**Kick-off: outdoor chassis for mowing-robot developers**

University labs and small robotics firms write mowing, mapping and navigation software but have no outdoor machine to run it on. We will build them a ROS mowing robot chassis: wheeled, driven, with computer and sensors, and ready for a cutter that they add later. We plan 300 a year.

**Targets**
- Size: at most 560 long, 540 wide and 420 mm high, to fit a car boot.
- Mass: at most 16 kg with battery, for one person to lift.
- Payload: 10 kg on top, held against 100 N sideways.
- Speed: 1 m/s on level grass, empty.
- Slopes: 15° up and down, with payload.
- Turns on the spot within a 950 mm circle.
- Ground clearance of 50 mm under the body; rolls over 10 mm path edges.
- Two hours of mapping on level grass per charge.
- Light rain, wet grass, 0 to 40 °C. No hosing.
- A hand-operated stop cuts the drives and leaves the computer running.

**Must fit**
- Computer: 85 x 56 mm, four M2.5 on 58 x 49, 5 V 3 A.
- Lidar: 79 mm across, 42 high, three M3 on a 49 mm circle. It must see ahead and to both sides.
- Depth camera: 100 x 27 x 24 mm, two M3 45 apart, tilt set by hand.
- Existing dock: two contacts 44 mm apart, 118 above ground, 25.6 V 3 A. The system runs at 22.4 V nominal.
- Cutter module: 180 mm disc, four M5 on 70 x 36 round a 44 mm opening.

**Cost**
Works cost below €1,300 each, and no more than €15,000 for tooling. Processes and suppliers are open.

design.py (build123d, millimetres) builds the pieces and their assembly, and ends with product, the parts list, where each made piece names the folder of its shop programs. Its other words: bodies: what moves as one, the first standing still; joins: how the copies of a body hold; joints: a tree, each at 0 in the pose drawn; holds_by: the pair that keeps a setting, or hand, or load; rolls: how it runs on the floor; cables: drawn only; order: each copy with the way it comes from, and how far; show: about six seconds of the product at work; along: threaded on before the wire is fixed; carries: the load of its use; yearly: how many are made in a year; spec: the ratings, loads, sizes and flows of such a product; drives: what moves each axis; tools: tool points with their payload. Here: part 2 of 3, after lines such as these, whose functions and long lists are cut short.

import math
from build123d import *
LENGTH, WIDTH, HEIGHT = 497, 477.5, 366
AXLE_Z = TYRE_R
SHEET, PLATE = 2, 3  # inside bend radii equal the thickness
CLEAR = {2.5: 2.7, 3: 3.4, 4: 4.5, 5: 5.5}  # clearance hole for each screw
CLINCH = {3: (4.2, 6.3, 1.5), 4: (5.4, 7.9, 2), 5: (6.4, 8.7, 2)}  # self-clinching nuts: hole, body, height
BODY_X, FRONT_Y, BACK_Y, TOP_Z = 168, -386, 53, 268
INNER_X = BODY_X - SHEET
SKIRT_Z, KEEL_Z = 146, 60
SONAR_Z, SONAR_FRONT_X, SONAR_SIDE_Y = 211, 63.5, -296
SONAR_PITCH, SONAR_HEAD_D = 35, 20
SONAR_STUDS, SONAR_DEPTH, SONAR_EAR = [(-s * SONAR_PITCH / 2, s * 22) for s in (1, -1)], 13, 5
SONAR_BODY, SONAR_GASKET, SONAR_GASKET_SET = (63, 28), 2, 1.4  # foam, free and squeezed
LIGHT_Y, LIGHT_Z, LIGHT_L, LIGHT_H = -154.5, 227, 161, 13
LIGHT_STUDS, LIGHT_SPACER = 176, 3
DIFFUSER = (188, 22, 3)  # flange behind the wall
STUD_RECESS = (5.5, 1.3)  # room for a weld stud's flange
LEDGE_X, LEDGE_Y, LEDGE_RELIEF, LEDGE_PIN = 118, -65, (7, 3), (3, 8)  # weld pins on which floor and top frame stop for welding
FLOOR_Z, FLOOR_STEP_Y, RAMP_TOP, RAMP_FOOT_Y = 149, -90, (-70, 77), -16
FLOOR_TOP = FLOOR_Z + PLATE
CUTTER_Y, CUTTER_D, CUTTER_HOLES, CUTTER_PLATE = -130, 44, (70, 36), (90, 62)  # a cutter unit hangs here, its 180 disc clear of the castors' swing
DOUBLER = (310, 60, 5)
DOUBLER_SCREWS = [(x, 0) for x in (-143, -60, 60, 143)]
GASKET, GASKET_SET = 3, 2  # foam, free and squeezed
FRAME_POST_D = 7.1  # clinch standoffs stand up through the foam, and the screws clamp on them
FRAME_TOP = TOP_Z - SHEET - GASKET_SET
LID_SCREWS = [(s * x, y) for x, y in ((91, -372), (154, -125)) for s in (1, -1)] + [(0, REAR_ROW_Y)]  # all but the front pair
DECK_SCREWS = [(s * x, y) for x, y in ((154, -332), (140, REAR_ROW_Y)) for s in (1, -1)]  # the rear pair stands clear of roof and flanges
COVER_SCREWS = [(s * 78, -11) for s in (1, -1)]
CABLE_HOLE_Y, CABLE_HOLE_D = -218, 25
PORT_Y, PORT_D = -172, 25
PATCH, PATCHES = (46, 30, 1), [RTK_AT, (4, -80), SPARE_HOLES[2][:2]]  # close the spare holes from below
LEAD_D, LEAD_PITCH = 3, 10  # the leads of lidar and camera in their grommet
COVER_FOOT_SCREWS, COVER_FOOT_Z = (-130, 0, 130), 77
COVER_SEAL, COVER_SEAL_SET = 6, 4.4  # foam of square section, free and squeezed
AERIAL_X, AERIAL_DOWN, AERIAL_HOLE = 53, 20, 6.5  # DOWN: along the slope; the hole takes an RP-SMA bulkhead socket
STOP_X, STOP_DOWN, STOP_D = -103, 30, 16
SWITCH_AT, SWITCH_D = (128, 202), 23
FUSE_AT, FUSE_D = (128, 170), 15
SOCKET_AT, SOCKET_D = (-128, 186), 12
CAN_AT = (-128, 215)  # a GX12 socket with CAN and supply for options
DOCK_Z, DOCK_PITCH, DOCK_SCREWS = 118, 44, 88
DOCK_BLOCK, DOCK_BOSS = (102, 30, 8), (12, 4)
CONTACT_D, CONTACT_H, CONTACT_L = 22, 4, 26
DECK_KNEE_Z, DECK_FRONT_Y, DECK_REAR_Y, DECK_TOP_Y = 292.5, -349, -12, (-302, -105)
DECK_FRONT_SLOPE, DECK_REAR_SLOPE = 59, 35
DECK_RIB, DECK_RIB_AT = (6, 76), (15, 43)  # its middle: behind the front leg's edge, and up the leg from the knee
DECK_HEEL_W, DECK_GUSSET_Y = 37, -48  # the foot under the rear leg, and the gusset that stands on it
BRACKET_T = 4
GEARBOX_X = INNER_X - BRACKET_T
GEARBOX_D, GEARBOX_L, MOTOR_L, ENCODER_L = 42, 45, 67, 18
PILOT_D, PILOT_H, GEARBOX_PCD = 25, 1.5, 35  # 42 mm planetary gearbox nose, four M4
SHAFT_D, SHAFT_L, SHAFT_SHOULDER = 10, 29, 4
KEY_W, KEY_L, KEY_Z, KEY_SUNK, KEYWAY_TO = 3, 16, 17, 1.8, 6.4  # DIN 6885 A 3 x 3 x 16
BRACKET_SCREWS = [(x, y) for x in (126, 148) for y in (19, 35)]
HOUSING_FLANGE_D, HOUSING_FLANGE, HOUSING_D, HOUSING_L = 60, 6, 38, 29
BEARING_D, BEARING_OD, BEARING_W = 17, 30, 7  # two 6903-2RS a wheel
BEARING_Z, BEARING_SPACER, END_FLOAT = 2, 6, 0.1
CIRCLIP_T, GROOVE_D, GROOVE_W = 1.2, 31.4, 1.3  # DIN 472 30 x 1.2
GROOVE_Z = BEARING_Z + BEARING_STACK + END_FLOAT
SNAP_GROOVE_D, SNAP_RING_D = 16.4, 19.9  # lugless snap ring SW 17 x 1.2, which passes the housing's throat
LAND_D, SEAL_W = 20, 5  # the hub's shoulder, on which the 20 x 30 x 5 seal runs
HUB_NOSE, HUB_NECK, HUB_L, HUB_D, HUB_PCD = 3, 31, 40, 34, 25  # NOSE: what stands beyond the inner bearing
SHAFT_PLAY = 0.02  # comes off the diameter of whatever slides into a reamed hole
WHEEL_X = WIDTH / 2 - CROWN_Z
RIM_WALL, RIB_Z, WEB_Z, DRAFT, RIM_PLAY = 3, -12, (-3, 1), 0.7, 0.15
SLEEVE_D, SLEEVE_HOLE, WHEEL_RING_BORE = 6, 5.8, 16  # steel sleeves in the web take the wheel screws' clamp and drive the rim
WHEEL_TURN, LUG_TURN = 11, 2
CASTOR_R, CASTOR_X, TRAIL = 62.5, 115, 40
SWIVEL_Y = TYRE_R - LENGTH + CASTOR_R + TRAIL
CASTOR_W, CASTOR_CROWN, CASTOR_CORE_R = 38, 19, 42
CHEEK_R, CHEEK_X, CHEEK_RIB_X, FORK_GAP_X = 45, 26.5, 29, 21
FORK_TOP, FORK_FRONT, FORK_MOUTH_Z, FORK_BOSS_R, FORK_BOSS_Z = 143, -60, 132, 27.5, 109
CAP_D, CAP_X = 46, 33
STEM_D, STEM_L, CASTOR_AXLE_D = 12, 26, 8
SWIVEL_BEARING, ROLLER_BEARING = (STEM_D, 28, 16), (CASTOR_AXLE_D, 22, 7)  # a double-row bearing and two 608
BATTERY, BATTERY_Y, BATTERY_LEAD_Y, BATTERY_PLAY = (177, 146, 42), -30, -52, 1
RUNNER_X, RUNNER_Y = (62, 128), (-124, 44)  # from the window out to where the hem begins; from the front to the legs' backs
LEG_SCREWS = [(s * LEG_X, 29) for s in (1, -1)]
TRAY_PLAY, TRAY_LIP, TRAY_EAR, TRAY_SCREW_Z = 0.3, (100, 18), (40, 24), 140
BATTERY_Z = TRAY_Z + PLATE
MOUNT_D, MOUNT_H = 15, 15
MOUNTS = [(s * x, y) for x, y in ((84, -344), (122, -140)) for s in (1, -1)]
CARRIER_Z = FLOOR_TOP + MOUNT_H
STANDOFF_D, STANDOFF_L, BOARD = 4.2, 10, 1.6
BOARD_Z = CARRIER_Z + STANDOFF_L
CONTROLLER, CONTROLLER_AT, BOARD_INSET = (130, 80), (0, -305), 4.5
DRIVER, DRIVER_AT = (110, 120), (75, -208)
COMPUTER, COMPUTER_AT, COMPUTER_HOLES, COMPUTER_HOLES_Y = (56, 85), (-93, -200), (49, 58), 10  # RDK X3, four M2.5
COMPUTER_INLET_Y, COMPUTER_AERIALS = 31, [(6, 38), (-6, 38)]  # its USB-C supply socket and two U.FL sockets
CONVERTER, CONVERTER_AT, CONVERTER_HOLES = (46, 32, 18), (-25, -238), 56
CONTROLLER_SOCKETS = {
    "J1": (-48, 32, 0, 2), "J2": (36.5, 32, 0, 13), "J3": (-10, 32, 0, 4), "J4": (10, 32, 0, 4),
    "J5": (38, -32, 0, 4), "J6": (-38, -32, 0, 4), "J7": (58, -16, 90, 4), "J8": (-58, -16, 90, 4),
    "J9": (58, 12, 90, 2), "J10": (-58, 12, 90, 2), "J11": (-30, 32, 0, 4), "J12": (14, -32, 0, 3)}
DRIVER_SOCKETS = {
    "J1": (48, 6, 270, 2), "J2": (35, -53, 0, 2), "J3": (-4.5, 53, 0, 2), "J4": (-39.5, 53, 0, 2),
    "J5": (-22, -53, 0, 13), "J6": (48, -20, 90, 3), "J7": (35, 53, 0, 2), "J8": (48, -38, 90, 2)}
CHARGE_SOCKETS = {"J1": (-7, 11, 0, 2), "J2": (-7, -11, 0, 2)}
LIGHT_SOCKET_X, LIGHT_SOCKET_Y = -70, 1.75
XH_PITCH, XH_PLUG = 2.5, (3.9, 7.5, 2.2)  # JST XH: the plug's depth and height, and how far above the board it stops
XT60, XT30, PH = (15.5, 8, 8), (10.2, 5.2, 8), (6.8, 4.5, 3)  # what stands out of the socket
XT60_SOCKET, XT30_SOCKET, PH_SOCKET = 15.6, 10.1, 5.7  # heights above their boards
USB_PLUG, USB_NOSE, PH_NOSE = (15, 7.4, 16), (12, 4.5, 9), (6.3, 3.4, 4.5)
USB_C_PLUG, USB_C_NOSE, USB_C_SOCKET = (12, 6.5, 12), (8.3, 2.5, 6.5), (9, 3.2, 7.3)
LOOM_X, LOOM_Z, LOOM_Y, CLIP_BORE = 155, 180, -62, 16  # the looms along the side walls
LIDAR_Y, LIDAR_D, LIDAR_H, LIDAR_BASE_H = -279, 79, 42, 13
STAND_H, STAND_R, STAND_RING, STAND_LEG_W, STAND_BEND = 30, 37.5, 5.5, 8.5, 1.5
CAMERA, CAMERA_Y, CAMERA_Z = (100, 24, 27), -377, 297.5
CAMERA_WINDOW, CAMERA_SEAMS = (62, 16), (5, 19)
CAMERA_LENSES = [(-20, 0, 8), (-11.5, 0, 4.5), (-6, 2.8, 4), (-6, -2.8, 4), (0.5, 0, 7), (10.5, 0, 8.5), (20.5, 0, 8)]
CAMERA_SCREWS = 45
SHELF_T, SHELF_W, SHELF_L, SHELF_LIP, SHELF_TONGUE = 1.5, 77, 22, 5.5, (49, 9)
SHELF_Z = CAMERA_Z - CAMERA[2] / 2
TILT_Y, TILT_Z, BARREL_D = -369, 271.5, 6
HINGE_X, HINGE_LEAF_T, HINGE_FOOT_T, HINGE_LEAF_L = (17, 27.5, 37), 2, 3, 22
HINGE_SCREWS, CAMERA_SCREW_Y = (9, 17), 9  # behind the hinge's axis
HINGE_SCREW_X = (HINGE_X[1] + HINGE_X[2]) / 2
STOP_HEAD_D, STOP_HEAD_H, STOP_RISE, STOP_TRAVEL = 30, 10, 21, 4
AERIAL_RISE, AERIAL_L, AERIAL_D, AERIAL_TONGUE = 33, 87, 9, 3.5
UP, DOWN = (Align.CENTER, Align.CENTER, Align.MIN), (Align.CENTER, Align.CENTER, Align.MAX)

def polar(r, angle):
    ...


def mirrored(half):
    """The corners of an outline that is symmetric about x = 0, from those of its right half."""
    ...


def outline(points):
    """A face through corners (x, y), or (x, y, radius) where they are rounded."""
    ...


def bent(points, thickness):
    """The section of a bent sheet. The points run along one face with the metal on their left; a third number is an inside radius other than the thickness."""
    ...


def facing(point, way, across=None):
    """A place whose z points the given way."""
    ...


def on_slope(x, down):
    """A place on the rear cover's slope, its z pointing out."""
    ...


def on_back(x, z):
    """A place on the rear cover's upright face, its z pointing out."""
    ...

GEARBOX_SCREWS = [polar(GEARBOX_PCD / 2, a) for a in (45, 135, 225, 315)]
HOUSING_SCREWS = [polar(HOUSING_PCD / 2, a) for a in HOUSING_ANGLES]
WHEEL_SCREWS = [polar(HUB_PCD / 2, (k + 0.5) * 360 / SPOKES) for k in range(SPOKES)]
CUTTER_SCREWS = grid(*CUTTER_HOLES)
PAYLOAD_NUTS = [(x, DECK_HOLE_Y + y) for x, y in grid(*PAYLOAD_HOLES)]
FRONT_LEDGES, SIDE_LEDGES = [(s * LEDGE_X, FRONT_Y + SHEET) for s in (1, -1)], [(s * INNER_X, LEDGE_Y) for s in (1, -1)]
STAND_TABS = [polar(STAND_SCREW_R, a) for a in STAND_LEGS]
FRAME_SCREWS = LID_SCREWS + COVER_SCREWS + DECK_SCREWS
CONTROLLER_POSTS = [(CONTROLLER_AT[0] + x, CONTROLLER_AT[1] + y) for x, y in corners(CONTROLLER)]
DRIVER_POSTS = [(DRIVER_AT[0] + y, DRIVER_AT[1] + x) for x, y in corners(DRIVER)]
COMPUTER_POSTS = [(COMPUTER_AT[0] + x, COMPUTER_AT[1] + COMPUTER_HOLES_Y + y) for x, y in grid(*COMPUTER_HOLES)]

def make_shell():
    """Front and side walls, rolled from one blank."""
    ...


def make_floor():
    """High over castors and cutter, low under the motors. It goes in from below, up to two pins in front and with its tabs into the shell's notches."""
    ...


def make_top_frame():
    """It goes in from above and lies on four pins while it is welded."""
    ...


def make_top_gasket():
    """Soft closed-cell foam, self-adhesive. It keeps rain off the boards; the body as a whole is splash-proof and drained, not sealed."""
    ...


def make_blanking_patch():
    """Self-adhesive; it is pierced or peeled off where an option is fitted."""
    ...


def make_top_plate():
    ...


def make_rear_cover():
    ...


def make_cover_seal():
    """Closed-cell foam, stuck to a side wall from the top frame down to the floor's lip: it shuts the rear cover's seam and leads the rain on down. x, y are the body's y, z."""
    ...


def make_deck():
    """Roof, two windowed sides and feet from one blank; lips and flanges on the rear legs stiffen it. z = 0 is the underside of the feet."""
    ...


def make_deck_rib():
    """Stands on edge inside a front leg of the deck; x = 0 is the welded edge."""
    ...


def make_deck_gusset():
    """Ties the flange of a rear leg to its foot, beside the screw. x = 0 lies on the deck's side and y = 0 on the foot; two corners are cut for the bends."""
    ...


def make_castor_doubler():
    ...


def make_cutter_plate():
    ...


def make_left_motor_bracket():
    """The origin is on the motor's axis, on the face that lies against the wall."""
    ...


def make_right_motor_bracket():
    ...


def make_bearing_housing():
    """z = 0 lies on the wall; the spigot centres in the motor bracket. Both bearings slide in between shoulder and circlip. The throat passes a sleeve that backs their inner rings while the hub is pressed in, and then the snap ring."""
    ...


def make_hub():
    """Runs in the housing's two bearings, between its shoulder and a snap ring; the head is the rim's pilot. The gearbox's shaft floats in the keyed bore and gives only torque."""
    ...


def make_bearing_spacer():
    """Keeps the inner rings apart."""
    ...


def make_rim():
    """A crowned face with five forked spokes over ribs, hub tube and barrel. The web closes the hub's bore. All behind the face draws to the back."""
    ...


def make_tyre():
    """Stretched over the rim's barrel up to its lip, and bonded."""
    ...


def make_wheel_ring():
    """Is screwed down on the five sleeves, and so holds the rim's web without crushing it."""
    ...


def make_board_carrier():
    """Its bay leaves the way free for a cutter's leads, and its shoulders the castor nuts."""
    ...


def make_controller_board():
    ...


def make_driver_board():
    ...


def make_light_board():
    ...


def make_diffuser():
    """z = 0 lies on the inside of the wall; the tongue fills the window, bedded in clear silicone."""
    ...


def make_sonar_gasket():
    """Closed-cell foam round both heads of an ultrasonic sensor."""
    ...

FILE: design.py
def make_dock_block():
    """Insulates the charging contacts; z = 0 lies on the cover, and the two bosses pass through it."""
    with BuildPart() as block:
        with BuildSketch():
            RectangleRounded(*DOCK_BLOCK[:2], 6)
        extrude(amount=-DOCK_BLOCK[2])
        with GridLocations(DOCK_PITCH, 0, 2, 1):
            Cylinder(DOCK_BOSS[0] / 2, DOCK_BOSS[1], align=UP)
            Cylinder(CLEAR[5] / 2, 3 * DOCK_BLOCK[2], mode=Mode.SUBTRACT)
        with GridLocations(DOCK_SCREWS, 0, 2, 1):
            Cylinder(CLEAR[4] / 2, 3 * DOCK_BLOCK[2], mode=Mode.SUBTRACT)
    return block.part


def make_dock_contact():
    """A broad head for the dock's sprung electrode, on an M5 stud."""
    with BuildPart() as contact:
        Cylinder(CONTACT_D / 2, CONTACT_H, align=DOWN)
        chamfer(contact.edges().group_by(Axis.Z)[0], 1)
        Cylinder(5 / 2, CONTACT_L, align=UP)
        chamfer(contact.edges().group_by(Axis.Z)[-1], 0.6)
    return contact.part


# Bought: fasteners and bearings

def make_button_screw(d, length):
    """ISO 7380."""
    head, high, key = {2.5: (4.7, 1.4, 1.5), 3: (5.7, 1.65, 2), 4: (7.6, 2.2, 2.5), 5: (9.5, 2.75, 3)}[d]
    with BuildPart() as screw:
        with BuildSketch(Plane.XZ):
            with BuildLine():
                Polyline((0.2 * head, high), (0, high), (0, -length), (0.39 * d, -length), (d / 2, 0.12 * d - length), (d / 2, 0), (head / 2, 0), (head / 2, 0.15 * high))
                RadiusArc((0.2 * head, high), (head / 2, 0.15 * high), 0.65 * head)
            make_face()
        revolve(axis=Axis.Z)
        with BuildSketch(Plane.XY.offset(high)):
            RegularPolygon(key / 2, 6, major_radius=False)
        extrude(amount=-0.6 * high, mode=Mode.SUBTRACT)
    return screw.part


def make_cap_screw(length):
    """ISO 4762 M4."""
    with BuildPart() as screw:
        Cylinder(7 / 2, 4, align=UP)
        Cylinder(4 / 2, length, align=DOWN)
        chamfer(screw.edges().group_by(Axis.Z)[0] + screw.edges().group_by(Axis.Z)[-1], 0.4)
        with BuildSketch(Plane.XY.offset(4)):
            RegularPolygon(3 / 2, 6, major_radius=False)
        extrude(amount=-2.2, mode=Mode.SUBTRACT)
    return screw.part


def make_nut(d, flats, high, collar=0):
    """A hexagon nut; the collar holds a lock nut's nylon ring."""
    with BuildPart() as nut:
        with BuildSketch():
            RegularPolygon(flats / 2, 6, major_radius=False)
        extrude(amount=high)
        if collar:
            Cylinder(0.46 * flats, high + collar, align=UP)
        Cylinder(d / 2, high + collar, align=UP, mode=Mode.SUBTRACT)
    return nut.part


def make_ring(bore, outside, high):
    """A washer, spacer, standoff or bearing ring."""
    with BuildPart() as ring:
        Cylinder(outside / 2, high, align=UP)
        Cylinder(bore / 2, high, align=UP, mode=Mode.SUBTRACT)
    return ring.part


def make_bearing(bore, outside, width):
    """The inner ring, and the outer ring with balls and seals."""
    race = bore + 0.32 * (outside - bore)
    return make_ring(bore, race, width), make_ring(race + 0.4, outside, width)


def make_clinch_nut(d):
    shank, body, high = CLINCH[d]
    with BuildPart() as nut:
        Cylinder(body / 2, high, align=UP)
        Cylinder(shank / 2, 0.9, align=DOWN)
        Cylinder(d / 2, 3 * high, mode=Mode.SUBTRACT)
    return nut.part


def make_clinch_stud():
    """M4 x 12, flush with the sheet at z = 0."""
    with BuildPart() as stud:
        Cylinder(4 / 2, 12, align=UP)
        chamfer(stud.edges().group_by(Axis.Z)[-1], 0.45)
    return stud.part


def make_weld_stud():
    """ISO 13918 PT M3 x 12."""
    with BuildPart() as stud:
        Cylinder(4.5 / 2, 1, align=UP)
        chamfer(stud.edges().group_by(Axis.Z)[-1], 0.25)
        Cylinder(3 / 2, 12, align=UP)
        chamfer(stud.edges().group_by(Axis.Z)[-1], 0.3)
    return stud.part


def make_weld_pin():
    """ISO 13918 UT, without thread."""
    with BuildPart() as pin:
        Cylinder(4.5 / 2, 1, align=UP)
        Cylinder(LEDGE_PIN[0] / 2, LEDGE_PIN[1], align=UP)
    return pin.part


def make_key():
    with BuildPart() as key:
        with BuildSketch():
            SlotOverall(KEY_L, KEY_W)
        extrude(amount=KEY_W)
    return key.part


def make_circlip():
    outer = GROOVE_D / 2
    with BuildPart() as clip:
        with BuildSketch():
            Circle(outer)
            with Locations((0.6, 0)):
                Circle(outer - 2.4, mode=Mode.SUBTRACT)
            with Locations(polar(outer - 2.8, 22), polar(outer - 2.8, -22)):  # lugs for the pliers
                Circle(2.2)
                Circle(1, mode=Mode.SUBTRACT)
            Rectangle(GROOVE_D, 5.5, align=(Align.MIN, Align.CENTER), mode=Mode.SUBTRACT)
        extrude(amount=CIRCLIP_T)
    return clip.part


def make_snap_ring():
    with BuildPart() as ring:
        with BuildSketch():
            Circle(SNAP_RING_D / 2)
            Circle(SNAP_GROOVE_D / 2, mode=Mode.SUBTRACT)
            Rectangle(SNAP_RING_D, 2, align=(Align.MIN, Align.CENTER), mode=Mode.SUBTRACT)
        extrude(amount=CIRCLIP_T)
    return ring.part


def make_shaft_seal():
    """z = 0 is the air side."""
    r, room = LAND_D / 2, (BEARING_OD - LAND_D) / 2
    case = [(0.93, 0), (1, 0.1), (1, 0.9), (0.93, 1), (0.76, 1), (0.72, 0.28)]
    lip = [(0.3, 0.28), (0.25, 0.42), (0.36, 0.6), (0.36, 0.88), (0.23, 0.95), (0, 0.72), (0.2, 0.28), (0.22, 0)]
    with BuildPart() as seal:
        with BuildSketch(Plane.XZ):
            add(outline([(r + a * room, b * SEAL_W) for a, b in case] + [(r + a * SEAL_W, b * SEAL_W) for a, b in lip]))
        revolve(axis=Axis.Z)
    return seal.part


def make_rubber_mount():
    """A rubber cylinder bonded between two plates, each tapped M4."""
    with BuildPart() as mount:
        Cylinder(MOUNT_D / 2, MOUNT_H, align=UP)
        chamfer(mount.edges().filter_by(GeomType.CIRCLE), 0.4)
        with Locations((0, 0, 0), (0, 0, MOUNT_H)):
            Cylinder(4 / 2, 10, mode=Mode.SUBTRACT)
    return mount.part


def make_grommet():
    """Slit, so that it closes round leads that have their plugs on; it grips and seals them."""
    with BuildPart() as grommet:
        with Locations((0, 0, 0.6), (0, 0, -SHEET - 0.6)):
            Cylinder(CABLE_HOLE_D / 2 + 2, 1.2)
        fillet(grommet.edges().filter_by(GeomType.CIRCLE), 0.5)
        Cylinder(CABLE_HOLE_D / 2, SHEET, align=DOWN)
        with GridLocations(0, LEAD_PITCH, 1, 2):
            Cylinder(LEAD_D / 2, 4 * SHEET, mode=Mode.SUBTRACT)
    return grommet.part


def make_port_cap():
    """A thin-headed blanking plug with fingers that snap behind the plate."""
    r = PORT_D / 2
    with BuildPart() as cap:
        with BuildSketch(Plane.XZ):
            add(outline([(0, 1), (r + 0.5, 1), (r + 1.5, 0), (r, 0), (r, -SHEET), (r + 0.4, -SHEET - 0.3), (r - 0.5, -6), (r - 1.2, -6), (r - 1.2, 0), (0, 0)]))
        revolve(axis=Axis.Z)
        with Locations((0, 0, -0.4)), PolarLocations(r, 6):  # slots between the fingers
            Box(6, 2.5, 6, align=DOWN, mode=Mode.SUBTRACT)
    return cap.part


# Bought: gearmotor, with its face on z = 0 and its shaft along +z

def make_gearbox():
    with BuildPart() as box:
        Cylinder(GEARBOX_D / 2, GEARBOX_L, align=DOWN)
        chamfer(box.edges().filter_by(GeomType.CIRCLE), 0.8)
        with BuildSketch(Plane.XY.offset(-12), Plane.XY.offset(6 - GEARBOX_L)):  # joints of bearing flange, ring gear and motor flange
            Circle(GEARBOX_D / 2)
            Circle(GEARBOX_D / 2 - 0.4, mode=Mode.SUBTRACT)
        extrude(amount=0.5, mode=Mode.SUBTRACT)
        Cylinder((PILOT_D - SHAFT_PLAY) / 2, PILOT_H, align=UP)
        with Locations(*GEARBOX_SCREWS):
            Cylinder(4 / 2, 8, align=DOWN, mode=Mode.SUBTRACT)
        Cylinder(SHAFT_D / 2 + 1.1, 24, mode=Mode.SUBTRACT)
    return box.part


def make_motor():
    with BuildPart() as motor:
        with Locations((0, 0, -GEARBOX_L)):
            Cylinder(GEARBOX_D / 2, MOTOR_L, align=DOWN)
        fillet(motor.edges().group_by(Axis.Z)[0], 1.5)
        with Locations((0, 0, 12 - GEARBOX_L - MOTOR_L)), PolarLocations(GEARBOX_D / 2, 4, 45):  # cooling slots
            Box(4, 12, 4, mode=Mode.SUBTRACT)
    return motor.part


def make_encoder():
    """The cap over the code wheel, with the outlet for motor and encoder leads."""
    with BuildPart() as cap:
        with Locations((0, 0, -GEARBOX_L - MOTOR_L)):
            Cylinder(GEARBOX_D / 2 - 2, ENCODER_L, align=DOWN)
        fillet(cap.edges().group_by(Axis.Z)[0], 2)
        with Locations((0, GEARBOX_D / 2 - 2, -GEARBOX_L - MOTOR_L - ENCODER_L / 2)):
            Box(20, 8, 10)
    return cap.part


def make_output_shaft():
    with BuildPart() as shaft:
        Cylinder((SHAFT_D - SHAFT_PLAY) / 2, SHAFT_L, align=UP)
        chamfer(shaft.edges().group_by(Axis.Z)[-1], 0.5)
        with Locations((0, 0, SHAFT_SHOULDER)):
            Cylinder(SHAFT_D / 2 + 1, SHAFT_SHOULDER + 12, align=DOWN)
        with BuildSketch(Plane.YZ.offset(SHAFT_D / 2 - KEY_SUNK)):
            with Locations((0, KEY_Z)):
                SlotOverall(KEY_L, KEY_W, rotation=90)
        extrude(amount=KEY_W, mode=Mode.SUBTRACT)
    return shaft.part


# Bought: castor, with its origin on the ground under the swivel

def make_castor_fork():
    wheel, back = (-TRAIL, CASTOR_R), CHEEK_R - TRAIL
    with BuildPart() as fork:
        with BuildSketch(Plane.YZ) as cheek:
            with Locations(wheel):
                Circle(CHEEK_R)
            Polygon((FORK_FRONT, CASTOR_R), (back, CASTOR_R), (back, FORK_TOP), (FORK_FRONT, FORK_TOP), align=None)
            fillet(cheek.vertices().filter_by(lambda v: abs(v.X - FORK_FRONT) < 0.01).sort_by(Axis.Y)[0], 40)
        extrude(amount=CHEEK_X, both=True)
        fillet(fork.edges().filter_by(lambda e: abs(abs(e.center().X) - CHEEK_X) < 0.01 and e.center().Z < FORK_TOP - 1), 3)
        with BuildPart(mode=Mode.PRIVATE) as web:  # raised web from the swivel down to the axle
            with BuildSketch(Plane.YZ):
                add(outline([(-TRAIL - 21, CASTOR_R + 9), (-TRAIL, CASTOR_R - 10), (-TRAIL + 22, CASTOR_R), (back - 3, 96, 40), (back - 3, 130), (6 - TRAIL, 130, 12), (-TRAIL - 1, 96, 45)]))
            extrude(amount=CHEEK_RIB_X, both=True)
            chamfer(web.faces().filter_by(Axis.X).edges(), 2)
        add(web.part)
        with BuildSketch(Plane.XZ):  # swivel boss
            add(outline([(0, FORK_BOSS_Z - 14), (FORK_BOSS_R - 8, FORK_BOSS_Z - 14), (FORK_BOSS_R, FORK_BOSS_Z, 6), (FORK_BOSS_R, FORK_TOP), (0, FORK_TOP)]))
        revolve(axis=Axis.Z)
        with Locations(facing((0, *wheel), (1, 0, 0))):
            Cylinder(CAP_D / 2 + 1, 2 * CHEEK_RIB_X + 1)
            Cylinder(CASTOR_R + 3.5, 2 * FORK_GAP_X, mode=Mode.SUBTRACT)
        with BuildSketch(Plane.XZ.offset(TRAIL - 15)):  # mouth
            with Locations((0, FORK_MOUTH_Z)):
                RectangleRounded(2 * FORK_GAP_X, CASTOR_R, 3, align=(Align.CENTER, Align.MAX))
        extrude(amount=CASTOR_R, mode=Mode.SUBTRACT)
        with Locations(*[facing((s * FORK_GAP_X, *wheel), (-s, 0, 0)) for s in (1, -1)]):  # thread guards, with bosses against the inner rings
            Cylinder(15, FORK_GAP_X - CASTOR_W / 2 - 0.3, align=UP)
            Cylinder(CASTOR_AXLE_D / 2 + 2, FORK_GAP_X - CASTOR_W / 2, align=UP)
        with Locations(facing((0, *wheel), (1, 0, 0))):
            Cylinder(CASTOR_AXLE_D / 2, 2 * CAP_X, mode=Mode.SUBTRACT)
        with Locations((0, 0, FORK_TOP)):
            Cylinder(SWIVEL_BEARING[1] / 2, SWIVEL_BEARING[2], align=DOWN, mode=Mode.SUBTRACT)
    return fork.part


def make_castor_stem():
    with BuildPart() as stem:
        with Locations((0, 0, FORK_TOP - 15.5)):
            Cylinder(STEM_D / 2, FLOOR_Z + STEM_L - FORK_TOP + 15.5, align=UP)
        chamfer(stem.edges().group_by(Axis.Z)[-1], 1)
        with Locations((0, 0, FORK_TOP)):
            Cylinder(STEM_D / 2 + 2, 1, align=UP)
        with BuildSketch(Plane.XY.offset(FLOOR_Z)):
            RegularPolygon(30 / 2, 6, major_radius=False)
        extrude(amount=FORK_TOP + 1 - FLOOR_Z)
    return stem.part


def make_castor_cap():
    high = CAP_X - CHEEK_RIB_X - 0.5
    with BuildPart() as cap:
        Cylinder(CAP_D / 2, high, align=UP)
        fillet(cap.edges().group_by(Axis.Z)[-1], 1.5)
        with Locations((0, 0, high)):
            Cylinder(CAP_D / 2 - 4, 0.6, align=DOWN, mode=Mode.SUBTRACT)
    return cap.part


def make_castor_axle():
    with BuildPart() as axle:
        Cylinder(CASTOR_AXLE_D / 2, 2 * CHEEK_RIB_X + 1)
    return axle.part


def make_castor_core():
    with BuildPart() as core:
        Cylinder(CASTOR_CORE_R, CASTOR_W)
        with BuildSketch(Plane.XY.offset(3), Plane.XY.offset(-CASTOR_W / 2)):
            Circle(CASTOR_CORE_R - 5)
            Circle(15, mode=Mode.SUBTRACT)
        extrude(amount=CASTOR_W / 2 - 3, mode=Mode.SUBTRACT)
        Cylinder(18 / 2, CASTOR_W, mode=Mode.SUBTRACT)
        with Locations((0, 0, CASTOR_W / 2), (0, 0, -CASTOR_W / 2)):
            Cylinder(ROLLER_BEARING[1] / 2, 2 * ROLLER_BEARING[2], mode=Mode.SUBTRACT)
    return core.part


def make_castor_tyre():
    side, crown = CASTOR_W / 2, CASTOR_CROWN / 2
    with BuildPart() as tyre:
        with BuildSketch(Plane.XZ):
            add(outline([(CASTOR_CORE_R, -side), (CASTOR_CORE_R + 4, -side, 6), (CASTOR_R, -crown, 2), (CASTOR_R, crown, 2), (CASTOR_CORE_R + 4, side, 6), (CASTOR_CORE_R, side)]))
        revolve(axis=Axis.Z)
    return tyre.part


# Bought: sensors

def make_lidar_base():
    with BuildPart() as base:
        Cylinder(LIDAR_D / 2, LIDAR_BASE_H, align=UP)
        fillet(base.edges().group_by(Axis.Z)[0], 1)
        with Locations(*STAND_TABS):
            Cylinder(3 / 2, 6, align=UP, mode=Mode.SUBTRACT)  # M3
    return base.part


def make_lidar_hood():
    """The dark window that the scanner turns in."""
    with BuildPart() as hood:
        with Locations((0, 0, LIDAR_BASE_H)):
            Cone(LIDAR_D / 2 - 0.4, LIDAR_D / 2 - 1.2, LIDAR_H - LIDAR_BASE_H, align=UP)
        fillet(hood.edges().group_by(Axis.Z)[-1], 2.5)
        with Locations((0, 0, LIDAR_H)):
            Cylinder(3, 0.6, align=DOWN, mode=Mode.SUBTRACT)
    return hood.part


def make_camera():
    """The origin is the middle of its front; it looks along +z, with y up."""
    wide, deep, high = CAMERA
    with BuildPart() as camera:
        with BuildSketch():
            SlotOverall(wide, high)
        extrude(amount=-deep)
        fillet(camera.faces().filter_by(Axis.Z).edges(), 2)
        with BuildSketch(*[Plane.XY.offset(-depth) for depth in CAMERA_SEAMS]):  # seams of the front and back covers
            SlotOverall(wide + 1, high + 1)
            SlotOverall(wide - 0.8, high - 0.8, mode=Mode.SUBTRACT)
        extrude(amount=0.5, mode=Mode.SUBTRACT)
        with BuildSketch():
            SlotOverall(*CAMERA_WINDOW)
        extrude(amount=-2, mode=Mode.SUBTRACT)
        with Locations(*[facing((s * CAMERA_SCREWS / 2, -high / 2, CAMERA_Y - TILT_Y - CAMERA_SCREW_Y), (0, 1, 0)) for s in (1, -1)]):
            Cylinder(3 / 2, 6, align=UP, mode=Mode.SUBTRACT)  # M3
    return camera.part


def camera_lenses():
    with BuildSketch(Plane.XY.offset(-2)) as lenses:
        for x, y, d in CAMERA_LENSES:
            with Locations((x, y)):
                Circle(d / 2)
    return lenses.sketch


def make_camera_window():
    with BuildPart() as window:
        with BuildSketch(Plane.XY.offset(-1.4)):
            SlotOverall(*CAMERA_WINDOW)
        extrude(amount=1)
        extrude(camera_lenses(), amount=2, mode=Mode.SUBTRACT)
    return window.part


def make_camera_optics():
    with BuildPart() as optics:
        with BuildSketch(Plane.XY.offset(-2)):
            SlotOverall(*CAMERA_WINDOW)
        extrude(amount=0.6)
        extrude(camera_lenses(), amount=1.3)
    return optics.part


def make_hinge_foot(side):
    """The fixed half of a friction hinge; the origin is on the tilt axis, midway between the two hinges."""
    _, inner, outer = HINGE_X
    sole = TOP_Z - TILT_Z
    with BuildPart() as foot:
        with BuildSketch(Plane.YZ.offset(side * inner)):
            Circle(BARREL_D / 2)
            Polygon((-2, sole), (HINGE_LEAF_L, sole), (HINGE_LEAF_L, sole + HINGE_FOOT_T), (2, sole + HINGE_FOOT_T), (0, 0), (-2, 0), align=None)
        extrude(amount=side * (outer - inner))
        with BuildSketch(Plane.YZ.offset(side * inner)):  # friction pin
            Circle(1.5)
        extrude(amount=-side * 8)
        with Locations(*[(side * HINGE_SCREW_X, y, sole) for y in HINGE_SCREWS]):
            Cylinder(3 / 2, HINGE_FOOT_T, align=UP, mode=Mode.SUBTRACT)  # M3
    return foot.part


def make_hinge_leaf(side):
    """The moving half: a friction sleeve and a cranked leaf under the camera's shelf."""
    inner, outer, _ = HINGE_X
    top = SHELF_Z - SHELF_T - TILT_Z
    with BuildPart() as leaf:
        with BuildSketch(Plane.YZ.offset(side * inner)):
            Circle(BARREL_D / 2)
            add(bent([(CAMERA_SCREW_Y + 5, top), (-1, top, 1), (-1, 0)], HINGE_LEAF_T))
            Circle(1.5, mode=Mode.SUBTRACT)
        extrude(amount=side * (outer - inner - 0.2))
        with Locations((side * CAMERA_SCREWS / 2, CAMERA_SCREW_Y, top)):
            Cylinder(CLEAR[3] / 2, HINGE_LEAF_T, align=DOWN, mode=Mode.SUBTRACT)
    return leaf.part


def make_sonar():
    """z = 0 lies on the inside of the wall; the two sealed heads look through it along +z, and the ears set the gasket's squeeze."""
    with BuildPart() as sonar:
        with BuildSketch():
            SlotOverall(*SONAR_BODY)
        extrude(amount=-SONAR_DEPTH)
        with BuildSketch():
            for x, y in SONAR_STUDS:
                SlotCenterPoint((x, 0.7 * y), (x, y), 9)
        extrude(amount=-SONAR_EAR)
        with BuildSketch():
            SlotOverall(SONAR_BODY[0] + 1, SONAR_BODY[1] + 1)
        extrude(amount=-SONAR_GASKET_SET, mode=Mode.SUBTRACT)
        with Locations((0, 0, -SONAR_GASKET_SET)), GridLocations(SONAR_PITCH, 0, 2, 1):
            Cylinder(SONAR_HEAD_D / 2, SONAR_GASKET_SET + SHEET + 1.5, align=UP)
        fillet(sonar.edges().group_by(Axis.Z)[-1], 0.8)
        with GridLocations(SONAR_PITCH, 0, 2, 1):
            Cylinder(SONAR_HEAD_D / 2 - 2.5, SHEET + 2.5, align=UP)
        fillet(sonar.edges().group_by(Axis.Z)[-1], 0.5)
        with Locations(*SONAR_STUDS):
            Cylinder(CLEAR[3] / 2, SONAR_EAR, align=DOWN, mode=Mode.SUBTRACT)
            Cylinder(STUD_RECESS[0] / 2, STUD_RECESS[1], align=DOWN, mode=Mode.SUBTRACT)
    return sonar.part


# Bought: supply and computer

def make_battery():
    with BuildPart() as pack:
        Box(*BATTERY, align=UP)
        fillet(pack.edges().filter_by(Axis.Z), 5)
        fillet(pack.faces().filter_by(Axis.Z).edges(), 2.5)
        with Locations(*[(s * BATTERY[0] / 2, BATTERY_LEAD_Y, BATTERY[2] / 2) for s in (1, -1)]):  # load and charge sockets
            Box(6, 14, 22)
    return pack.part


def make_converter():
    wide, deep, high = CONVERTER
    with BuildPart() as converter:
        Box(*CONVERTER, align=UP)
        with Locations((0, 0, high)), GridLocations(5, 0, 8, 1):  # fins
            Box(2.5, deep, 3, align=DOWN, mode=Mode.SUBTRACT)
        with BuildSketch():
            SlotOverall(CONVERTER_HOLES + 9, 10)
            with GridLocations(CONVERTER_HOLES, 0, 2, 1):
                Circle(CLEAR[3] / 2, mode=Mode.SUBTRACT)
        extrude(amount=SHEET)
    return converter.part


def make_computer():
    with BuildPart() as computer:
        with BuildSketch():
            RectangleRounded(*COMPUTER, 3)
            with Locations((0, COMPUTER_HOLES_Y)), GridLocations(*COMPUTER_HOLES, 2, 2):
                Circle(CLEAR[2.5] / 2, mode=Mode.SUBTRACT)
        extrude(amount=BOARD)
        with Locations(*[(x, y, BOARD) for x, y in COMPUTER_AERIALS]):  # U.FL
            Cylinder(1, 1.25, align=UP)
    return computer.part


def make_computer_inlet():
    """The USB-C socket that feeds it; z = 0 is the mouth."""
    with BuildPart() as inlet:
        Box(*USB_C_SOCKET, align=DOWN)
        Box(USB_C_NOSE[0] + 0.1, USB_C_NOSE[1] + 0.1, USB_C_NOSE[2], align=DOWN, mode=Mode.SUBTRACT)
    return inlet.part


def make_computer_ports():
    """Two stacked USB sockets and the network socket at the board's front edge."""
    edge = -COMPUTER[1] / 2 - 2
    with BuildPart() as ports:
        with Locations((0, edge, BOARD)):
            Box(52, 17, 1, align=(Align.CENTER, Align.MIN, Align.MIN))
            with Locations((18.5, 0), (1, 0), (-17.5, 0)):
                Box(15, 17, 15.5, align=(Align.CENTER, Align.MIN, Align.MIN))
            with Locations(*[(x, 0, z) for x in (18.5, 1) for z in (4, 12)]):
                Box(USB_NOSE[0] + 0.3, 2 * USB_NOSE[2], USB_NOSE[1] + 0.3, mode=Mode.SUBTRACT)
            with Locations((-17.5, 0, 7)):
                Box(11.7, 24, 8, mode=Mode.SUBTRACT)
    return ports.part


def make_computer_sink():
    with BuildPart() as sink:
        with Locations((0, COMPUTER_HOLES_Y, BOARD)):
            Box(34, 40, 10, align=UP)
            with Locations((0, 0, 2)), GridLocations(4, 0, 8, 1):
                Box(2.4, 40, 8, align=UP, mode=Mode.SUBTRACT)
    return sink.part


def make_computer_header():
    with BuildPart() as header:
        with Locations((COMPUTER_HOLES[0] / 2, COMPUTER_HOLES_Y, BOARD)):
            Box(5, 50.8, 2.5, align=UP)
            with GridLocations(2.54, 2.54, 2, 20):
                Box(0.64, 0.64, 8.5, align=UP)
    return header.part


# Bought: panel parts, with the panel's face on z = 0

def make_stop_body():
    with BuildPart() as body:
        Cylinder(STOP_D / 2 + 2, 5, align=UP)
        fillet(body.edges().group_by(Axis.Z)[-1], 1.2)
        Cylinder(STOP_D / 2, 9.5, align=DOWN)
        with Locations((0, 0, 5)):
            Cylinder(6.7, STOP_TRAVEL + 1, align=DOWN, mode=Mode.SUBTRACT)
    return body.part


def make_stop_head():
    with BuildPart() as head:
        with Locations((0, 0, STOP_RISE)):
            Cylinder(STOP_HEAD_D / 2, STOP_HEAD_H, align=DOWN)
        fillet(head.edges().group_by(Axis.Z)[-1], 4)
        fillet(head.edges().group_by(Axis.Z)[0], 1.5)
        with Locations((0, 0, STOP_TRAVEL)):
            Cylinder(6.55, STOP_RISE - STOP_TRAVEL - 2, align=UP)
    return head.part


def make_stop_contacts():
    with BuildPart() as contacts:
        with Locations((0, 0, -9.5)):
            Box(18, 18, 18.5, align=DOWN)
        fillet(contacts.edges().filter_by(Axis.Z), 2)
        with Locations((0, 0, -28)), GridLocations(8, 0, 2, 1):
            Box(2.8, 0.5, 6, align=DOWN)
    return contacts.part


def make_switch_body():
    r = SWITCH_D / 2 - 0.15
    with BuildPart() as body:
        Cylinder(r + 1.65, 2.2, align=UP)
        fillet(body.edges().group_by(Axis.Z)[-1], 1.1)
        Cylinder(r, 17, align=DOWN)
        with BuildSketch(Plane.XZ):  # sprung wings
            add(outline(mirrored([(r, -SHEET), (r + 0.7, -SHEET - 0.4), (r - 0.5, -16)])))
        extrude(amount=2.5, both=True)
        Sphere(9.8, mode=Mode.SUBTRACT)
        with Locations((0, 0, -17)), GridLocations(0, 7, 1, 2):
            Box(6.3, 0.8, 8, align=DOWN)
    return body.part


def make_switch_rocker():
    with BuildPart() as rocker:
        Sphere(9.6)
        with BuildSketch(Plane.YZ):
            Polygon((-10, -5), (10, -5), (10, 5.6), (0, 2), (-10, 2), align=None)
        extrude(amount=10, both=True, mode=Mode.INTERSECT)
    return rocker.part


def make_fuse_holder():
    with BuildPart() as holder:
        Cylinder(FUSE_D / 2 + 2, 3, align=UP)
        Cylinder(FUSE_D / 2 - 0.5, 10, align=UP)
        fillet(holder.edges().group_by(Axis.Z)[-1], 1)
        Cylinder(FUSE_D / 2, 12, align=DOWN)
        Cylinder(FUSE_D / 2 - 1.5, 34, align=DOWN)
        with Locations((0, 0, -34)), GridLocations(0, 7, 1, 2):
            Box(4.8, 0.8, 7, align=DOWN)
    return holder.part


def make_charge_socket():
    with BuildPart() as socket:
        Cylinder(SOCKET_D / 2, 14, align=DOWN)
        Cylinder(SOCKET_D / 2 + 1, 2, align=UP)
        with Locations((0, 0, 2)):
            Cylinder(6.3 / 2, 10, align=DOWN, mode=Mode.SUBTRACT)  # takes a 5.5 x 2.5 barrel plug
        with Locations((0, 0, -8)):
            Cylinder(2.45 / 2, 9, align=UP)
        with Locations((0, 0, -14)), GridLocations(7, 0, 2, 1):
            Box(2.2, 0.4, 4.5, align=DOWN)
    return socket.part


def make_can_socket():
    with BuildPart() as socket:
        Cylinder(SOCKET_D / 2, 9, align=DOWN)
        Cylinder(SOCKET_D / 2 + 1.5, 1.5, align=UP)
        Cylinder(SOCKET_D / 2, 6, align=UP)
        Cylinder(SOCKET_D / 2 - 1.2, 6, align=UP, mode=Mode.SUBTRACT)
        with Locations((0, 0, 5)), PolarLocations(2.5, 5):
            Cylinder(0.5, 18, align=DOWN)
    return socket.part


def make_charge_cap():
    with BuildPart() as cap:
        with Locations((0, 0, 2)):
            Cylinder(SOCKET_D / 2 + 1.5, 2.5, align=UP)
            Cylinder(6.3 / 2, 4, align=DOWN)
            Cylinder(3.5 / 2, 4, align=DOWN, mode=Mode.SUBTRACT)
        fillet(cap.edges().group_by(Axis.Z)[-1], 1)
    return cap.part


def make_can_cap():
    with BuildPart() as cap:
        with Locations((0, 0, 1.5)):
            Cylinder(SOCKET_D / 2 + 1.5, 6, align=UP)
            Cylinder(SOCKET_D / 2, 4.5, align=UP, mode=Mode.SUBTRACT)
        fillet(cap.edges().group_by(Axis.Z)[-1], 1)
    return cap.part


def make_plug(ways):
    """A JST XH plug; z = 0 is the board, and the grip stands on the side of the keys."""
    deep, high, foot = XH_PLUG
    wide = (ways - 1) * XH_PITCH + 3.2
    with BuildPart() as housing:
        with Locations((0, -0.35, foot)):
            Box(wide, deep, high, align=UP)
        with Locations((0, -0.9, foot + high)):
            Box(wide + 1.6, deep + 1.1, 0.8, align=DOWN)
        with GridLocations(XH_PITCH, 0, ways, 1):
            Box(1.5, 1.9, foot + high, align=UP, mode=Mode.SUBTRACT)
    return housing.part


def make_power_plug(size):
    """The grip of an XT plug; z = 0 is the socket's mouth."""
    with BuildPart() as grip:
        Box(*size, align=UP)
        chamfer(grip.edges().filter_by(Axis.Z).group_by(Axis.X)[0], size[1] / 4)
    return grip.part


def make_small_plug(grip, nose):
    """A USB or JST PH plug; z = 0 is the socket's mouth."""
    with BuildPart() as housing:
        Box(*grip, align=UP)
        fillet(housing.edges().filter_by(Axis.Z), grip[1] / 4)
        Box(*nose, align=DOWN)
    return housing.part


def make_cable_clip():
    """z = 0 sticks to the wall; the loom runs along x."""
    middle = INNER_X - LOOM_X
    with BuildPart() as clip:
        with BuildSketch():
            RectangleRounded(20, 20, 2)
        extrude(amount=middle - CLIP_BORE / 2 - 0.5)
        with BuildSketch(Plane.YZ):
            with Locations((0, middle)):
                Circle(CLIP_BORE / 2 + 1.2)
                Circle(CLIP_BORE / 2, mode=Mode.SUBTRACT)
                Rectangle(2, CLIP_BORE, align=(Align.CENTER, Align.MIN), mode=Mode.SUBTRACT)
        extrude(amount=4, both=True)
    return clip.part


def make_aerial_socket():
    """RP-SMA bulkhead socket, 1/4-36 thread, on a pigtail."""
    with BuildPart() as socket:
        with BuildSketch(Plane.XY.offset(-SHEET)):
            RegularPolygon(8 / 2, 6, major_radius=False)
        extrude(amount=-2)
        with Locations((0, 0, -SHEET)):
            Cylinder(6.35 / 2, 10, align=UP)
            Cylinder(1.6, 9, align=DOWN)
    return socket.part


def make_aerial_plug():
    """U.FL; z = 0 is the computer's face."""
    with BuildPart() as cap:
        Cylinder(1.5, 2.5, align=UP)
        Cylinder(1, 1.25, align=UP, mode=Mode.SUBTRACT)
    return cap.part


def make_aerial():
    """The foot of a dipole, up to the tongue and pin of its knuckle."""
    r = AERIAL_D / 2
    with BuildPart() as aerial:
        with Locations((0, 0, 2)):
            Cylinder(r + 0.5, 11, align=UP)
            Cylinder(r - 0.5, AERIAL_RISE - r - 3.7, align=UP)
            Cylinder(6.35 / 2, 7, align=UP, mode=Mode.SUBTRACT)
        with BuildSketch(Plane.XZ):
            SlotCenterPoint((0, AERIAL_RISE - r), (0, AERIAL_RISE), 7)
        extrude(amount=AERIAL_TONGUE / 2, both=True)
        with Locations(facing((0, 0, AERIAL_RISE), (0, 1, 0))):
            Cylinder(1, AERIAL_D - 0.6)
    return aerial.part


def make_aerial_rod():
    """Folded along +x for carrying, which for both aerials is away from the stop button; in use it is raised."""
    r = AERIAL_D / 2
    with BuildPart() as rod:
        with BuildSketch(Plane.XZ):
            add(outline([(-r - 1, AERIAL_RISE), (AERIAL_L, AERIAL_RISE), (AERIAL_L, AERIAL_RISE + r - 1.2, 2.5), (-r - 1, AERIAL_RISE + r, 3)]))
        revolve(axis=Axis((0, 0, AERIAL_RISE), (1, 0, 0)))
        with Locations((r - 0.7, 0, AERIAL_RISE)):
            Box(2 * AERIAL_D, AERIAL_TONGUE, 2 * AERIAL_D, align=(Align.MAX, Align.CENTER, Align.CENTER), mode=Mode.SUBTRACT)
        with Locations(facing((0, 0, AERIAL_RISE), (0, 1, 0))):
            Cylinder(1, 2 * AERIAL_D, mode=Mode.SUBTRACT)
    return rod.part


# Places

SIDES = (1, -1)  # left, right
FLIP = Rot(180, 0, 0)
AXLES = [facing((0, 0, AXLE_Z), (s, 0, 0), (0, s, 0)) for s in SIDES]  # z outward, y up
MOTORS = [axle * Pos(0, 0, GEARBOX_X) for axle in AXLES]
SHAFTS = [motor * Rot(0, 0, WHEEL_TURN) for motor in MOTORS]
HOUSINGS = [axle * Pos(0, 0, BODY_X) for axle in AXLES]

WHEELS = [axle * Pos(0, 0, WHEEL_X) * Rot(0, 0, WHEEL_TURN) for axle in AXLES]
HUBS = [wheel * Pos(0, 0, WEB_Z[0] - HUB_L) for wheel in WHEELS]
SWIVELS = [Pos(s * CASTOR_X, SWIVEL_Y, 0) for s in SIDES]
CASTOR_AXLES = [swivel * facing((0, -TRAIL, CASTOR_R), (1, 0, 0)) for swivel in SWIVELS]
SONARS = [facing((s * SONAR_FRONT_X, FRONT_Y + SHEET, SONAR_Z), (0, -1, 0)) for s in SIDES] + [facing((s * INNER_X, SONAR_SIDE_Y, SONAR_Z), (s, 0, 0)) for s in SIDES]
LIGHTS = [facing((s * INNER_X, LIGHT_Y, LIGHT_Z), (s, 0, 0)) for s in SIDES]
DECK_LEG = facing((0, DECK_FRONT_Y, DECK_KNEE_Z), (0, *polar(1, DECK_FRONT_SLOPE)))  # z up the front legs, y into them
DECK_RIBS = [DECK_LEG * facing((s * INNER_X, *DECK_RIB_AT), (0, 1, 0), (-s, 0, 0)) for s in SIDES]
DECK_GUSSETS = [facing((s * INNER_X, DECK_GUSSET_Y, TOP_Z + SHEET), (0, s, 0), (-s, 0, 0)) for s in SIDES]
LEDGE_POSTS = [facing((x, y, z), (0, 1, 0)) for z in (FLOOR_TOP + LEDGE_PIN[0] / 2, FRAME_TOP - PLATE - LEDGE_PIN[0] / 2) for x, y in FRONT_LEDGES]
LEDGE_POSTS += [facing((x, y, FRAME_TOP - PLATE - LEDGE_PIN[0] / 2), (-s, 0, 0)) for s, (x, y) in zip(SIDES, SIDE_LEDGES)]
HUB_BEARINGS = [housing * Pos(0, 0, BEARING_Z + z) for housing in HOUSINGS for z in (0, BEARING_W + BEARING_SPACER)]
TRAY_POSTS = [facing((x, RUNNER_Y[1], TRAY_SCREW_Z), (0, 1, 0)) for x, _ in LEG_SCREWS]
SONAR_POSTS = [sonar * Pos(*p) * FLIP for sonar in SONARS for p in SONAR_STUDS]
LIGHT_POSTS = [light * Pos(s * LIGHT_STUDS / 2, 0, 0) * FLIP for light in LIGHTS for s in SIDES]
LIGHT_STACK = DIFFUSER[2] + LIGHT_SPACER + BOARD
CONTROLLER_PLACE, DRIVER_PLACE = Pos(*CONTROLLER_AT, BOARD_Z), Pos(*DRIVER_AT, BOARD_Z) * Rot(0, 0, 90)
COMPUTER_PLACE = Pos(*COMPUTER_AT, BOARD_Z)
INLET_PLACE = COMPUTER_PLACE * facing((-COMPUTER[0] / 2 - 1, COMPUTER_INLET_Y, BOARD + USB_C_SOCKET[1] / 2), (-1, 0, 0), (0, -1, 0))  # y up
AERIAL_PLUGS = [COMPUTER_PLACE * Pos(*p, BOARD) for p in COMPUTER_AERIALS]
CONVERTER_PLACE = Pos(*CONVERTER_AT, CARRIER_Z + SHEET)
BATTERY_PLACE = Pos(0, BATTERY_Y, BATTERY_Z)
STAND_PLACE = Pos(0, LIDAR_Y, TOP_Z)
LIDAR_PLACE = STAND_PLACE * Pos(0, 0, STAND_H)
LIDAR_LEAD_Y, CAMERA_LEAD_Y = (CABLE_HOLE_Y - s * LEAD_PITCH / 2 for s in SIDES)
CAMERA_PLACE = facing((0, CAMERA_Y, CAMERA_Z), (0, -1, 0))
TILT_PLACE = Pos(0, TILT_Y, TILT_Z)
STOP_PLACE, SWITCH_PLACE, FUSE_PLACE, SOCKET_PLACE = on_slope(STOP_X, STOP_DOWN), on_back(*SWITCH_AT), on_back(*FUSE_AT), on_back(*SOCKET_AT)
AERIALS = [on_slope(s * AERIAL_X, AERIAL_DOWN) for s in SIDES]  # both fold to the left, clear of the stop button
DOCK_PLACE = on_back(0, DOCK_Z) * FLIP
CONTACTS = [DOCK_PLACE * Pos(s * DOCK_PITCH / 2, 0, 0) for s in SIDES]
CHARGE_Z = DOCK_BOSS[1] + 4.7  # on the contacts' first nuts
CHARGE_PLACE = DOCK_PLACE * Pos(0, 0, CHARGE_Z)
BEHIND = Pos(0, 0, -SHEET) * FLIP  # on the far side of a panel
CAN_PLACE = on_back(*CAN_AT)
SOCKETS = {(board, name): (place * Pos(x, y, BOARD) * Rot(0, 0, turn), ways)
           for board, place, sockets in (("Controller", CONTROLLER_PLACE, CONTROLLER_SOCKETS), ("Driver", DRIVER_PLACE, DRIVER_SOCKETS), ("Charge", CHARGE_PLACE, CHARGE_SOCKETS))
           for name, (x, y, turn, ways) in sockets.items()}
PLUGS = {ways: [at for (board, name), (at, count) in SOCKETS.items() if count == ways and (board == "Controller" or board == "Driver" and name in ("J2", "J5", "J6", "J8"))] for ways in (2, 3, 4, 13)}
PACK_LOAD, PACK_CHARGE = (BATTERY_PLACE * facing((s * (BATTERY[0] / 2 + 3), BATTERY_LEAD_Y, BATTERY[2] / 2), (s, 0, 0), (0, 0, 1)) for s in SIDES)
SUPPLY_PLUG = SOCKETS["Driver", "J1"][0] * Pos(0, 0, XT60_SOCKET)
MOTOR_PLUGS = [SOCKETS["Driver", name][0] * Pos(0, 0, XT30_SOCKET) for name in ("J3", "J4")]
CHARGE_PLUGS = [SOCKETS["Charge", name][0] * Pos(0, 0, XT30_SOCKET) for name in ("J1", "J2")]
LIGHT_PLUGS = [light * Pos(LIGHT_SOCKET_X, LIGHT_SOCKET_Y, -LIGHT_STACK - PH_SOCKET) * FLIP for light in LIGHTS]
USB_PLUGS = [COMPUTER_PLACE * facing((x, -COMPUTER[1] / 2 - 2, BOARD + z), (0, -1, 0)) for x, z in ((18.5, 12), (1, 12), (1, 4))]  # controller, lidar, camera

if __name__ == "__main__":
    m25x6, m3x5, m3x6, m3x8 = make_button_screw(2.5, 6), *(make_button_screw(3, length) for length in (5, 6, 8))
    m4x6, m4x8, m4x10, m4x14 = (make_button_screw(4, length) for length in (6, 8, 10, 14))
    m5x8, m5x10, m5x12 = (make_button_screw(5, length) for length in (8, 10, 12))
    cap_m4x10, cap_m4x12, washer_m4 = make_cap_screw(10), make_cap_screw(12), make_ring(4.3, 9, 0.8)
    clinch_m3, clinch_m4, clinch_m5 = (make_clinch_nut(d) for d in (3, 4, 5))
    lock_nut_m3, nut_m5, lock_nut_m5 = make_nut(3, 5.5, 2.4, 1.6), make_nut(5, 8, 4.7), make_nut(5, 8, 4.7, 1.5)
    stud, mount, patch, frame_post = make_weld_stud(), make_rubber_mount(), make_blanking_patch(), make_ring(4, FRAME_POST_D, PLATE + GASKET_SET)
    hub_inner, hub_outer = make_bearing(BEARING_D, BEARING_OD, BEARING_W)
    swivel_inner, swivel_outer = make_bearing(*SWIVEL_BEARING)
    roller_inner, roller_outer = make_bearing(*ROLLER_BEARING)
    gearbox, motor, encoder, shaft, key = make_gearbox(), make_motor(), make_encoder(), make_output_shaft(), make_key()
    housing, circlip, seal, hub = make_bearing_housing(), make_circlip(), make_shaft_seal(), make_hub()
    rim, tyre, wheel_ring, deck_rib = make_rim(), make_tyre(), make_wheel_ring(), make_deck_rib()
    stem, fork, cap, axle, core, castor_tyre = make_castor_stem(), make_castor_fork(), make_castor_cap(), make_castor_axle(), make_castor_core(), make_castor_tyre()
    sonar, diffuser, light_board = make_sonar(), make_diffuser(), make_light_board()
    aerial, aerial_socket, aerial_nut, contact = make_aerial(), make_aerial_socket(), make_nut(6.35, 8, 1.8), make_dock_contact()
    post_m3, post_m25, spacer = make_ring(3, STANDOFF_D, STANDOFF_L), make_ring(2.5, STANDOFF_D, STANDOFF_L), make_ring(3.2, 6, LIGHT_SPACER)
    bearing_spacer, snap_ring, sleeve = make_bearing_spacer(), make_snap_ring(), make_ring(4.3, SLEEVE_D, WEB_Z[1] - WEB_Z[0])
    deck_gusset, cover_seal, sonar_gasket, aerial_rod, aerial_plug = make_deck_gusset(), make_cover_seal(), make_sonar_gasket(), make_aerial_rod(), make_aerial_plug()
    weld_pin, strap_stud, lock_nut_m4 = make_weld_pin(), make_clinch_stud(), make_nut(4, 7, 3.2, 1.8)
    stem_washer, stem_nut = make_ring(13, 24, 2.5), make_nut(STEM_D, 18, 10.8, 3.6)
    clip, plugs = make_cable_clip(), {ways: make_plug(ways) for ways in PLUGS}
    xt60, xt30, ph_plug, usb_plug = make_power_plug(XT60), make_power_plug(XT30), make_small_plug(PH, PH_NOSE), make_small_plug(USB_PLUG, USB_NOSE)
    doubler_top, bay_floor = FLOOR_TOP + DOUBLER[2], KEEL_Z + PLATE
    both_ways = (Location(), FLIP)
    assembly = Compound(children=[
        Location() * make_shell(),  # Shell-1
        Location() * make_floor(),  # Floor-1
        Pos(0, 0, FRAME_TOP - PLATE) * make_top_frame(),  # Top frame-1
        Pos(0, 0, FRAME_TOP) * make_top_gasket(),  # Top gasket-1
        Pos(0, 0, TOP_Z - SHEET) * make_top_plate(),  # Top plate-1
        *[Pos(*p, TOP_Z - SHEET - PATCH[2]) * patch for p in PATCHES],  # Blanking patch
        Location() * make_rear_cover(),  # Rear cover-1
        *[facing((x, 0, 0), (1, 0, 0)) * cover_seal for x in (INNER_X - COVER_SEAL, -INNER_X)],  # Cover seal
        Pos(0, 0, TOP_Z) * make_deck(),  # Deck-1
        *[Pos(*p, HEIGHT - SHEET) * FLIP * clinch_m5 for p in PAYLOAD_NUTS],  # Payload nut
        *[at * deck_rib for at in DECK_RIBS],  # Deck rib
        *[at * deck_gusset for at in DECK_GUSSETS],  # Deck gusset
        Pos(0, SWIVEL_Y, FLOOR_TOP) * make_castor_doubler(),  # Castor doubler-1
        Pos(0, CUTTER_Y, FLOOR_Z - SHEET) * make_cutter_plate(),  # Cutter plate-1
        *[Pos(*p, FRAME_TOP - PLATE) * frame_post for p in FRAME_SCREWS],  # Frame standoff
        *[Pos(*p, TOP_Z) * m4x8 for p in LID_SCREWS + COVER_SCREWS],  # Top screw
        *[Pos(*p, TOP_Z + SHEET) * cap_m4x10 for p in DECK_SCREWS],  # Deck screw
        *[on_back(x, COVER_FOOT_Z) * Pos(0, 0, -SHEET - PLATE) * FLIP * clinch_m4 for x in COVER_FOOT_SCREWS],  # Lip nut
        *[on_back(x, COVER_FOOT_Z) * m4x8 for x in COVER_FOOT_SCREWS],  # Cover screw
        *[Pos(x, SWIVEL_Y + y, doubler_top) * clinch_m5 for x, y in DOUBLER_SCREWS],  # Doubler nut
        *[Pos(x, SWIVEL_Y + y, FLOOR_Z) * FLIP * m5x12 for x, y in DOUBLER_SCREWS],  # Doubler screw
        *[Pos(x, CUTTER_Y + y, FLOOR_TOP) * clinch_m5 for x, y in CUTTER_SCREWS],  # Cutter nut
        *[Pos(x, CUTTER_Y + y, FLOOR_Z - SHEET) * FLIP * m5x8 for x, y in CUTTER_SCREWS],  # Cutter screw
        Pos(INNER_X, 0, AXLE_Z) * make_left_motor_bracket(),  # Left motor bracket-1
        Pos(-INNER_X, 0, AXLE_Z) * make_right_motor_bracket(),  # Right motor bracket-1
        *[Pos(*p, bay_floor + BRACKET_T) * clinch_m5 for p in mirrored(BRACKET_SCREWS)],  # Bracket nut
        *[Pos(*p, KEEL_Z) * FLIP * m5x10 for p in mirrored(BRACKET_SCREWS)],  # Bracket screw
        *[at * gearbox for at in MOTORS],  # Gearbox
        *[at * motor for at in MOTORS],  # Motor
        *[at * encoder for at in MOTORS],  # Encoder
        *[at * shaft for at in SHAFTS],  # Output shaft
        *[at * Pos(*p, BRACKET_T) * m4x10 for at in MOTORS for p in GEARBOX_SCREWS],  # Gearbox screw
        *[at * facing((SHAFT_D / 2 - KEY_SUNK, 0, KEY_Z), (1, 0, 0), (0, 0, 1)) * key for at in SHAFTS],  # Key
        *[at * housing for at in HOUSINGS],  # Bearing housing
        *[at * Pos(*p, HOUSING_FLANGE) * cap_m4x12 for at in HOUSINGS for p in HOUSING_SCREWS],  # Housing screw
        *[at * hub_outer for at in HUB_BEARINGS],  # Hub bearing outer ring
        *[at * hub_inner for at in HUB_BEARINGS],  # Hub bearing inner ring
        *[at * Pos(0, 0, BEARING_Z + BEARING_W) * bearing_spacer for at in HOUSINGS],  # Bearing spacer
        *[at * Pos(0, 0, GROOVE_Z) * circlip for at in HOUSINGS],  # Circlip
        *[at * Pos(0, 0, HOUSING_L) * FLIP * seal for at in HOUSINGS],  # Shaft seal
        *[at * hub for at in HUBS],  # Hub
        *[at * Pos(0, 0, HUB_NOSE - CIRCLIP_T) * snap_ring for at in HUBS],  # Snap ring
        *[at * rim for at in WHEELS],  # Rim
        *[at * Rot(0, 0, LUG_TURN - WHEEL_TURN) * tyre for at in WHEELS],  # Tyre
        *[at * Pos(*p, WEB_Z[0]) * sleeve for at in WHEELS for p in WHEEL_SCREWS],  # Wheel sleeve
        *[at * Pos(0, 0, WEB_Z[1]) * wheel_ring for at in WHEELS],  # Wheel ring
        *[at * Pos(*p, WEB_Z[1] + SHEET) * cap_m4x12 for at in WHEELS for p in WHEEL_SCREWS],  # Wheel screw
        *[at * stem for at in SWIVELS],  # Castor stem
        *[at * Pos(0, 0, FORK_TOP - SWIVEL_BEARING[2]) * swivel_inner for at in SWIVELS],  # Swivel inner ring
        *[at * Pos(0, 0, FORK_TOP - SWIVEL_BEARING[2]) * swivel_outer for at in SWIVELS],  # Swivel outer ring
        *[at * fork for at in SWIVELS],  # Castor fork
        *[at * way * Pos(0, 0, CHEEK_RIB_X + 0.5) * cap for at in CASTOR_AXLES for way in both_ways],  # Castor cap
        *[at * axle for at in CASTOR_AXLES],  # Castor axle
        *[at * way * Pos(0, 0, CASTOR_W / 2 - ROLLER_BEARING[2]) * roller_inner for at in CASTOR_AXLES for way in both_ways],  # Castor inner ring
        *[at * way * Pos(0, 0, CASTOR_W / 2 - ROLLER_BEARING[2]) * roller_outer for at in CASTOR_AXLES for way in both_ways],  # Castor outer ring
        *[at * core for at in CASTOR_AXLES],  # Castor wheel
        *[at * castor_tyre for at in CASTOR_AXLES],  # Castor tyre
        *[at * Pos(0, 0, doubler_top) * stem_washer for at in SWIVELS],  # Stem washer
        *[at * Pos(0, 0, doubler_top + 2.5) * stem_nut for at in SWIVELS],  # Stem nut
        *[at * stud for at in SONAR_POSTS + LIGHT_POSTS],  # Weld stud
        *[at * weld_pin for at in LEDGE_POSTS],  # Weld pin
        *[at * sonar for at in SONARS],  # Ultrasonic sensor
        *[at * Pos(0, 0, -SONAR_GASKET_SET) * sonar_gasket for at in SONARS],  # Sensor gasket
        *[at * Pos(0, 0, SONAR_EAR) * lock_nut_m3 for at in SONAR_POSTS],  # Sensor nut
        *[at * diffuser for at in LIGHTS],  # Diffuser
        *[at * Pos(0, 0, DIFFUSER[2]) * spacer for at in LIGHT_POSTS],  # Light spacer
        *[at * Pos(0, 0, -LIGHT_STACK) * light_board for at in LIGHTS],  # Light board
        *[at * Pos(0, 0, LIGHT_STACK) * lock_nut_m3 for at in LIGHT_POSTS],  # Light nut
        *[Pos(*p, FLOOR_TOP) * mount for p in MOUNTS],  # Rubber mount
        *[Pos(*p, FLOOR_Z) * FLIP * washer_m4 for p in MOUNTS],  # Mount washer
        *[Pos(*p, FLOOR_Z - 0.8) * FLIP * m4x8 for p in MOUNTS],  # Mount screw
        Pos(0, 0, CARRIER_Z) * make_board_carrier(),  # Board carrier-1
        *[Pos(*p, CARRIER_Z + SHEET) * m4x6 for p in MOUNTS],  # Carrier screw
        *[Pos(*p, CARRIER_Z) * post_m3 for p in CONTROLLER_POSTS + DRIVER_POSTS],  # Board standoff
        CONTROLLER_PLACE * make_controller_board(),  # Controller board-1
        DRIVER_PLACE * make_driver_board(),  # Driver board-1
        *[Pos(*p, BOARD_Z + BOARD) * m3x6 for p in CONTROLLER_POSTS + DRIVER_POSTS],  # Board screw
        *[Pos(*p, CARRIER_Z) * post_m25 for p in COMPUTER_POSTS],  # Computer standoff
        COMPUTER_PLACE * make_computer(),  # Computer-1
        COMPUTER_PLACE * make_computer_ports(),  # Computer ports-1
        COMPUTER_PLACE * make_computer_sink(),  # Computer heat sink-1
        COMPUTER_PLACE * make_computer_header(),  # Computer header-1
        INLET_PLACE * make_computer_inlet(),  # Computer inlet-1
        *[Pos(*p, BOARD_Z + BOARD) * m25x6 for p in COMPUTER_POSTS],  # Computer screw
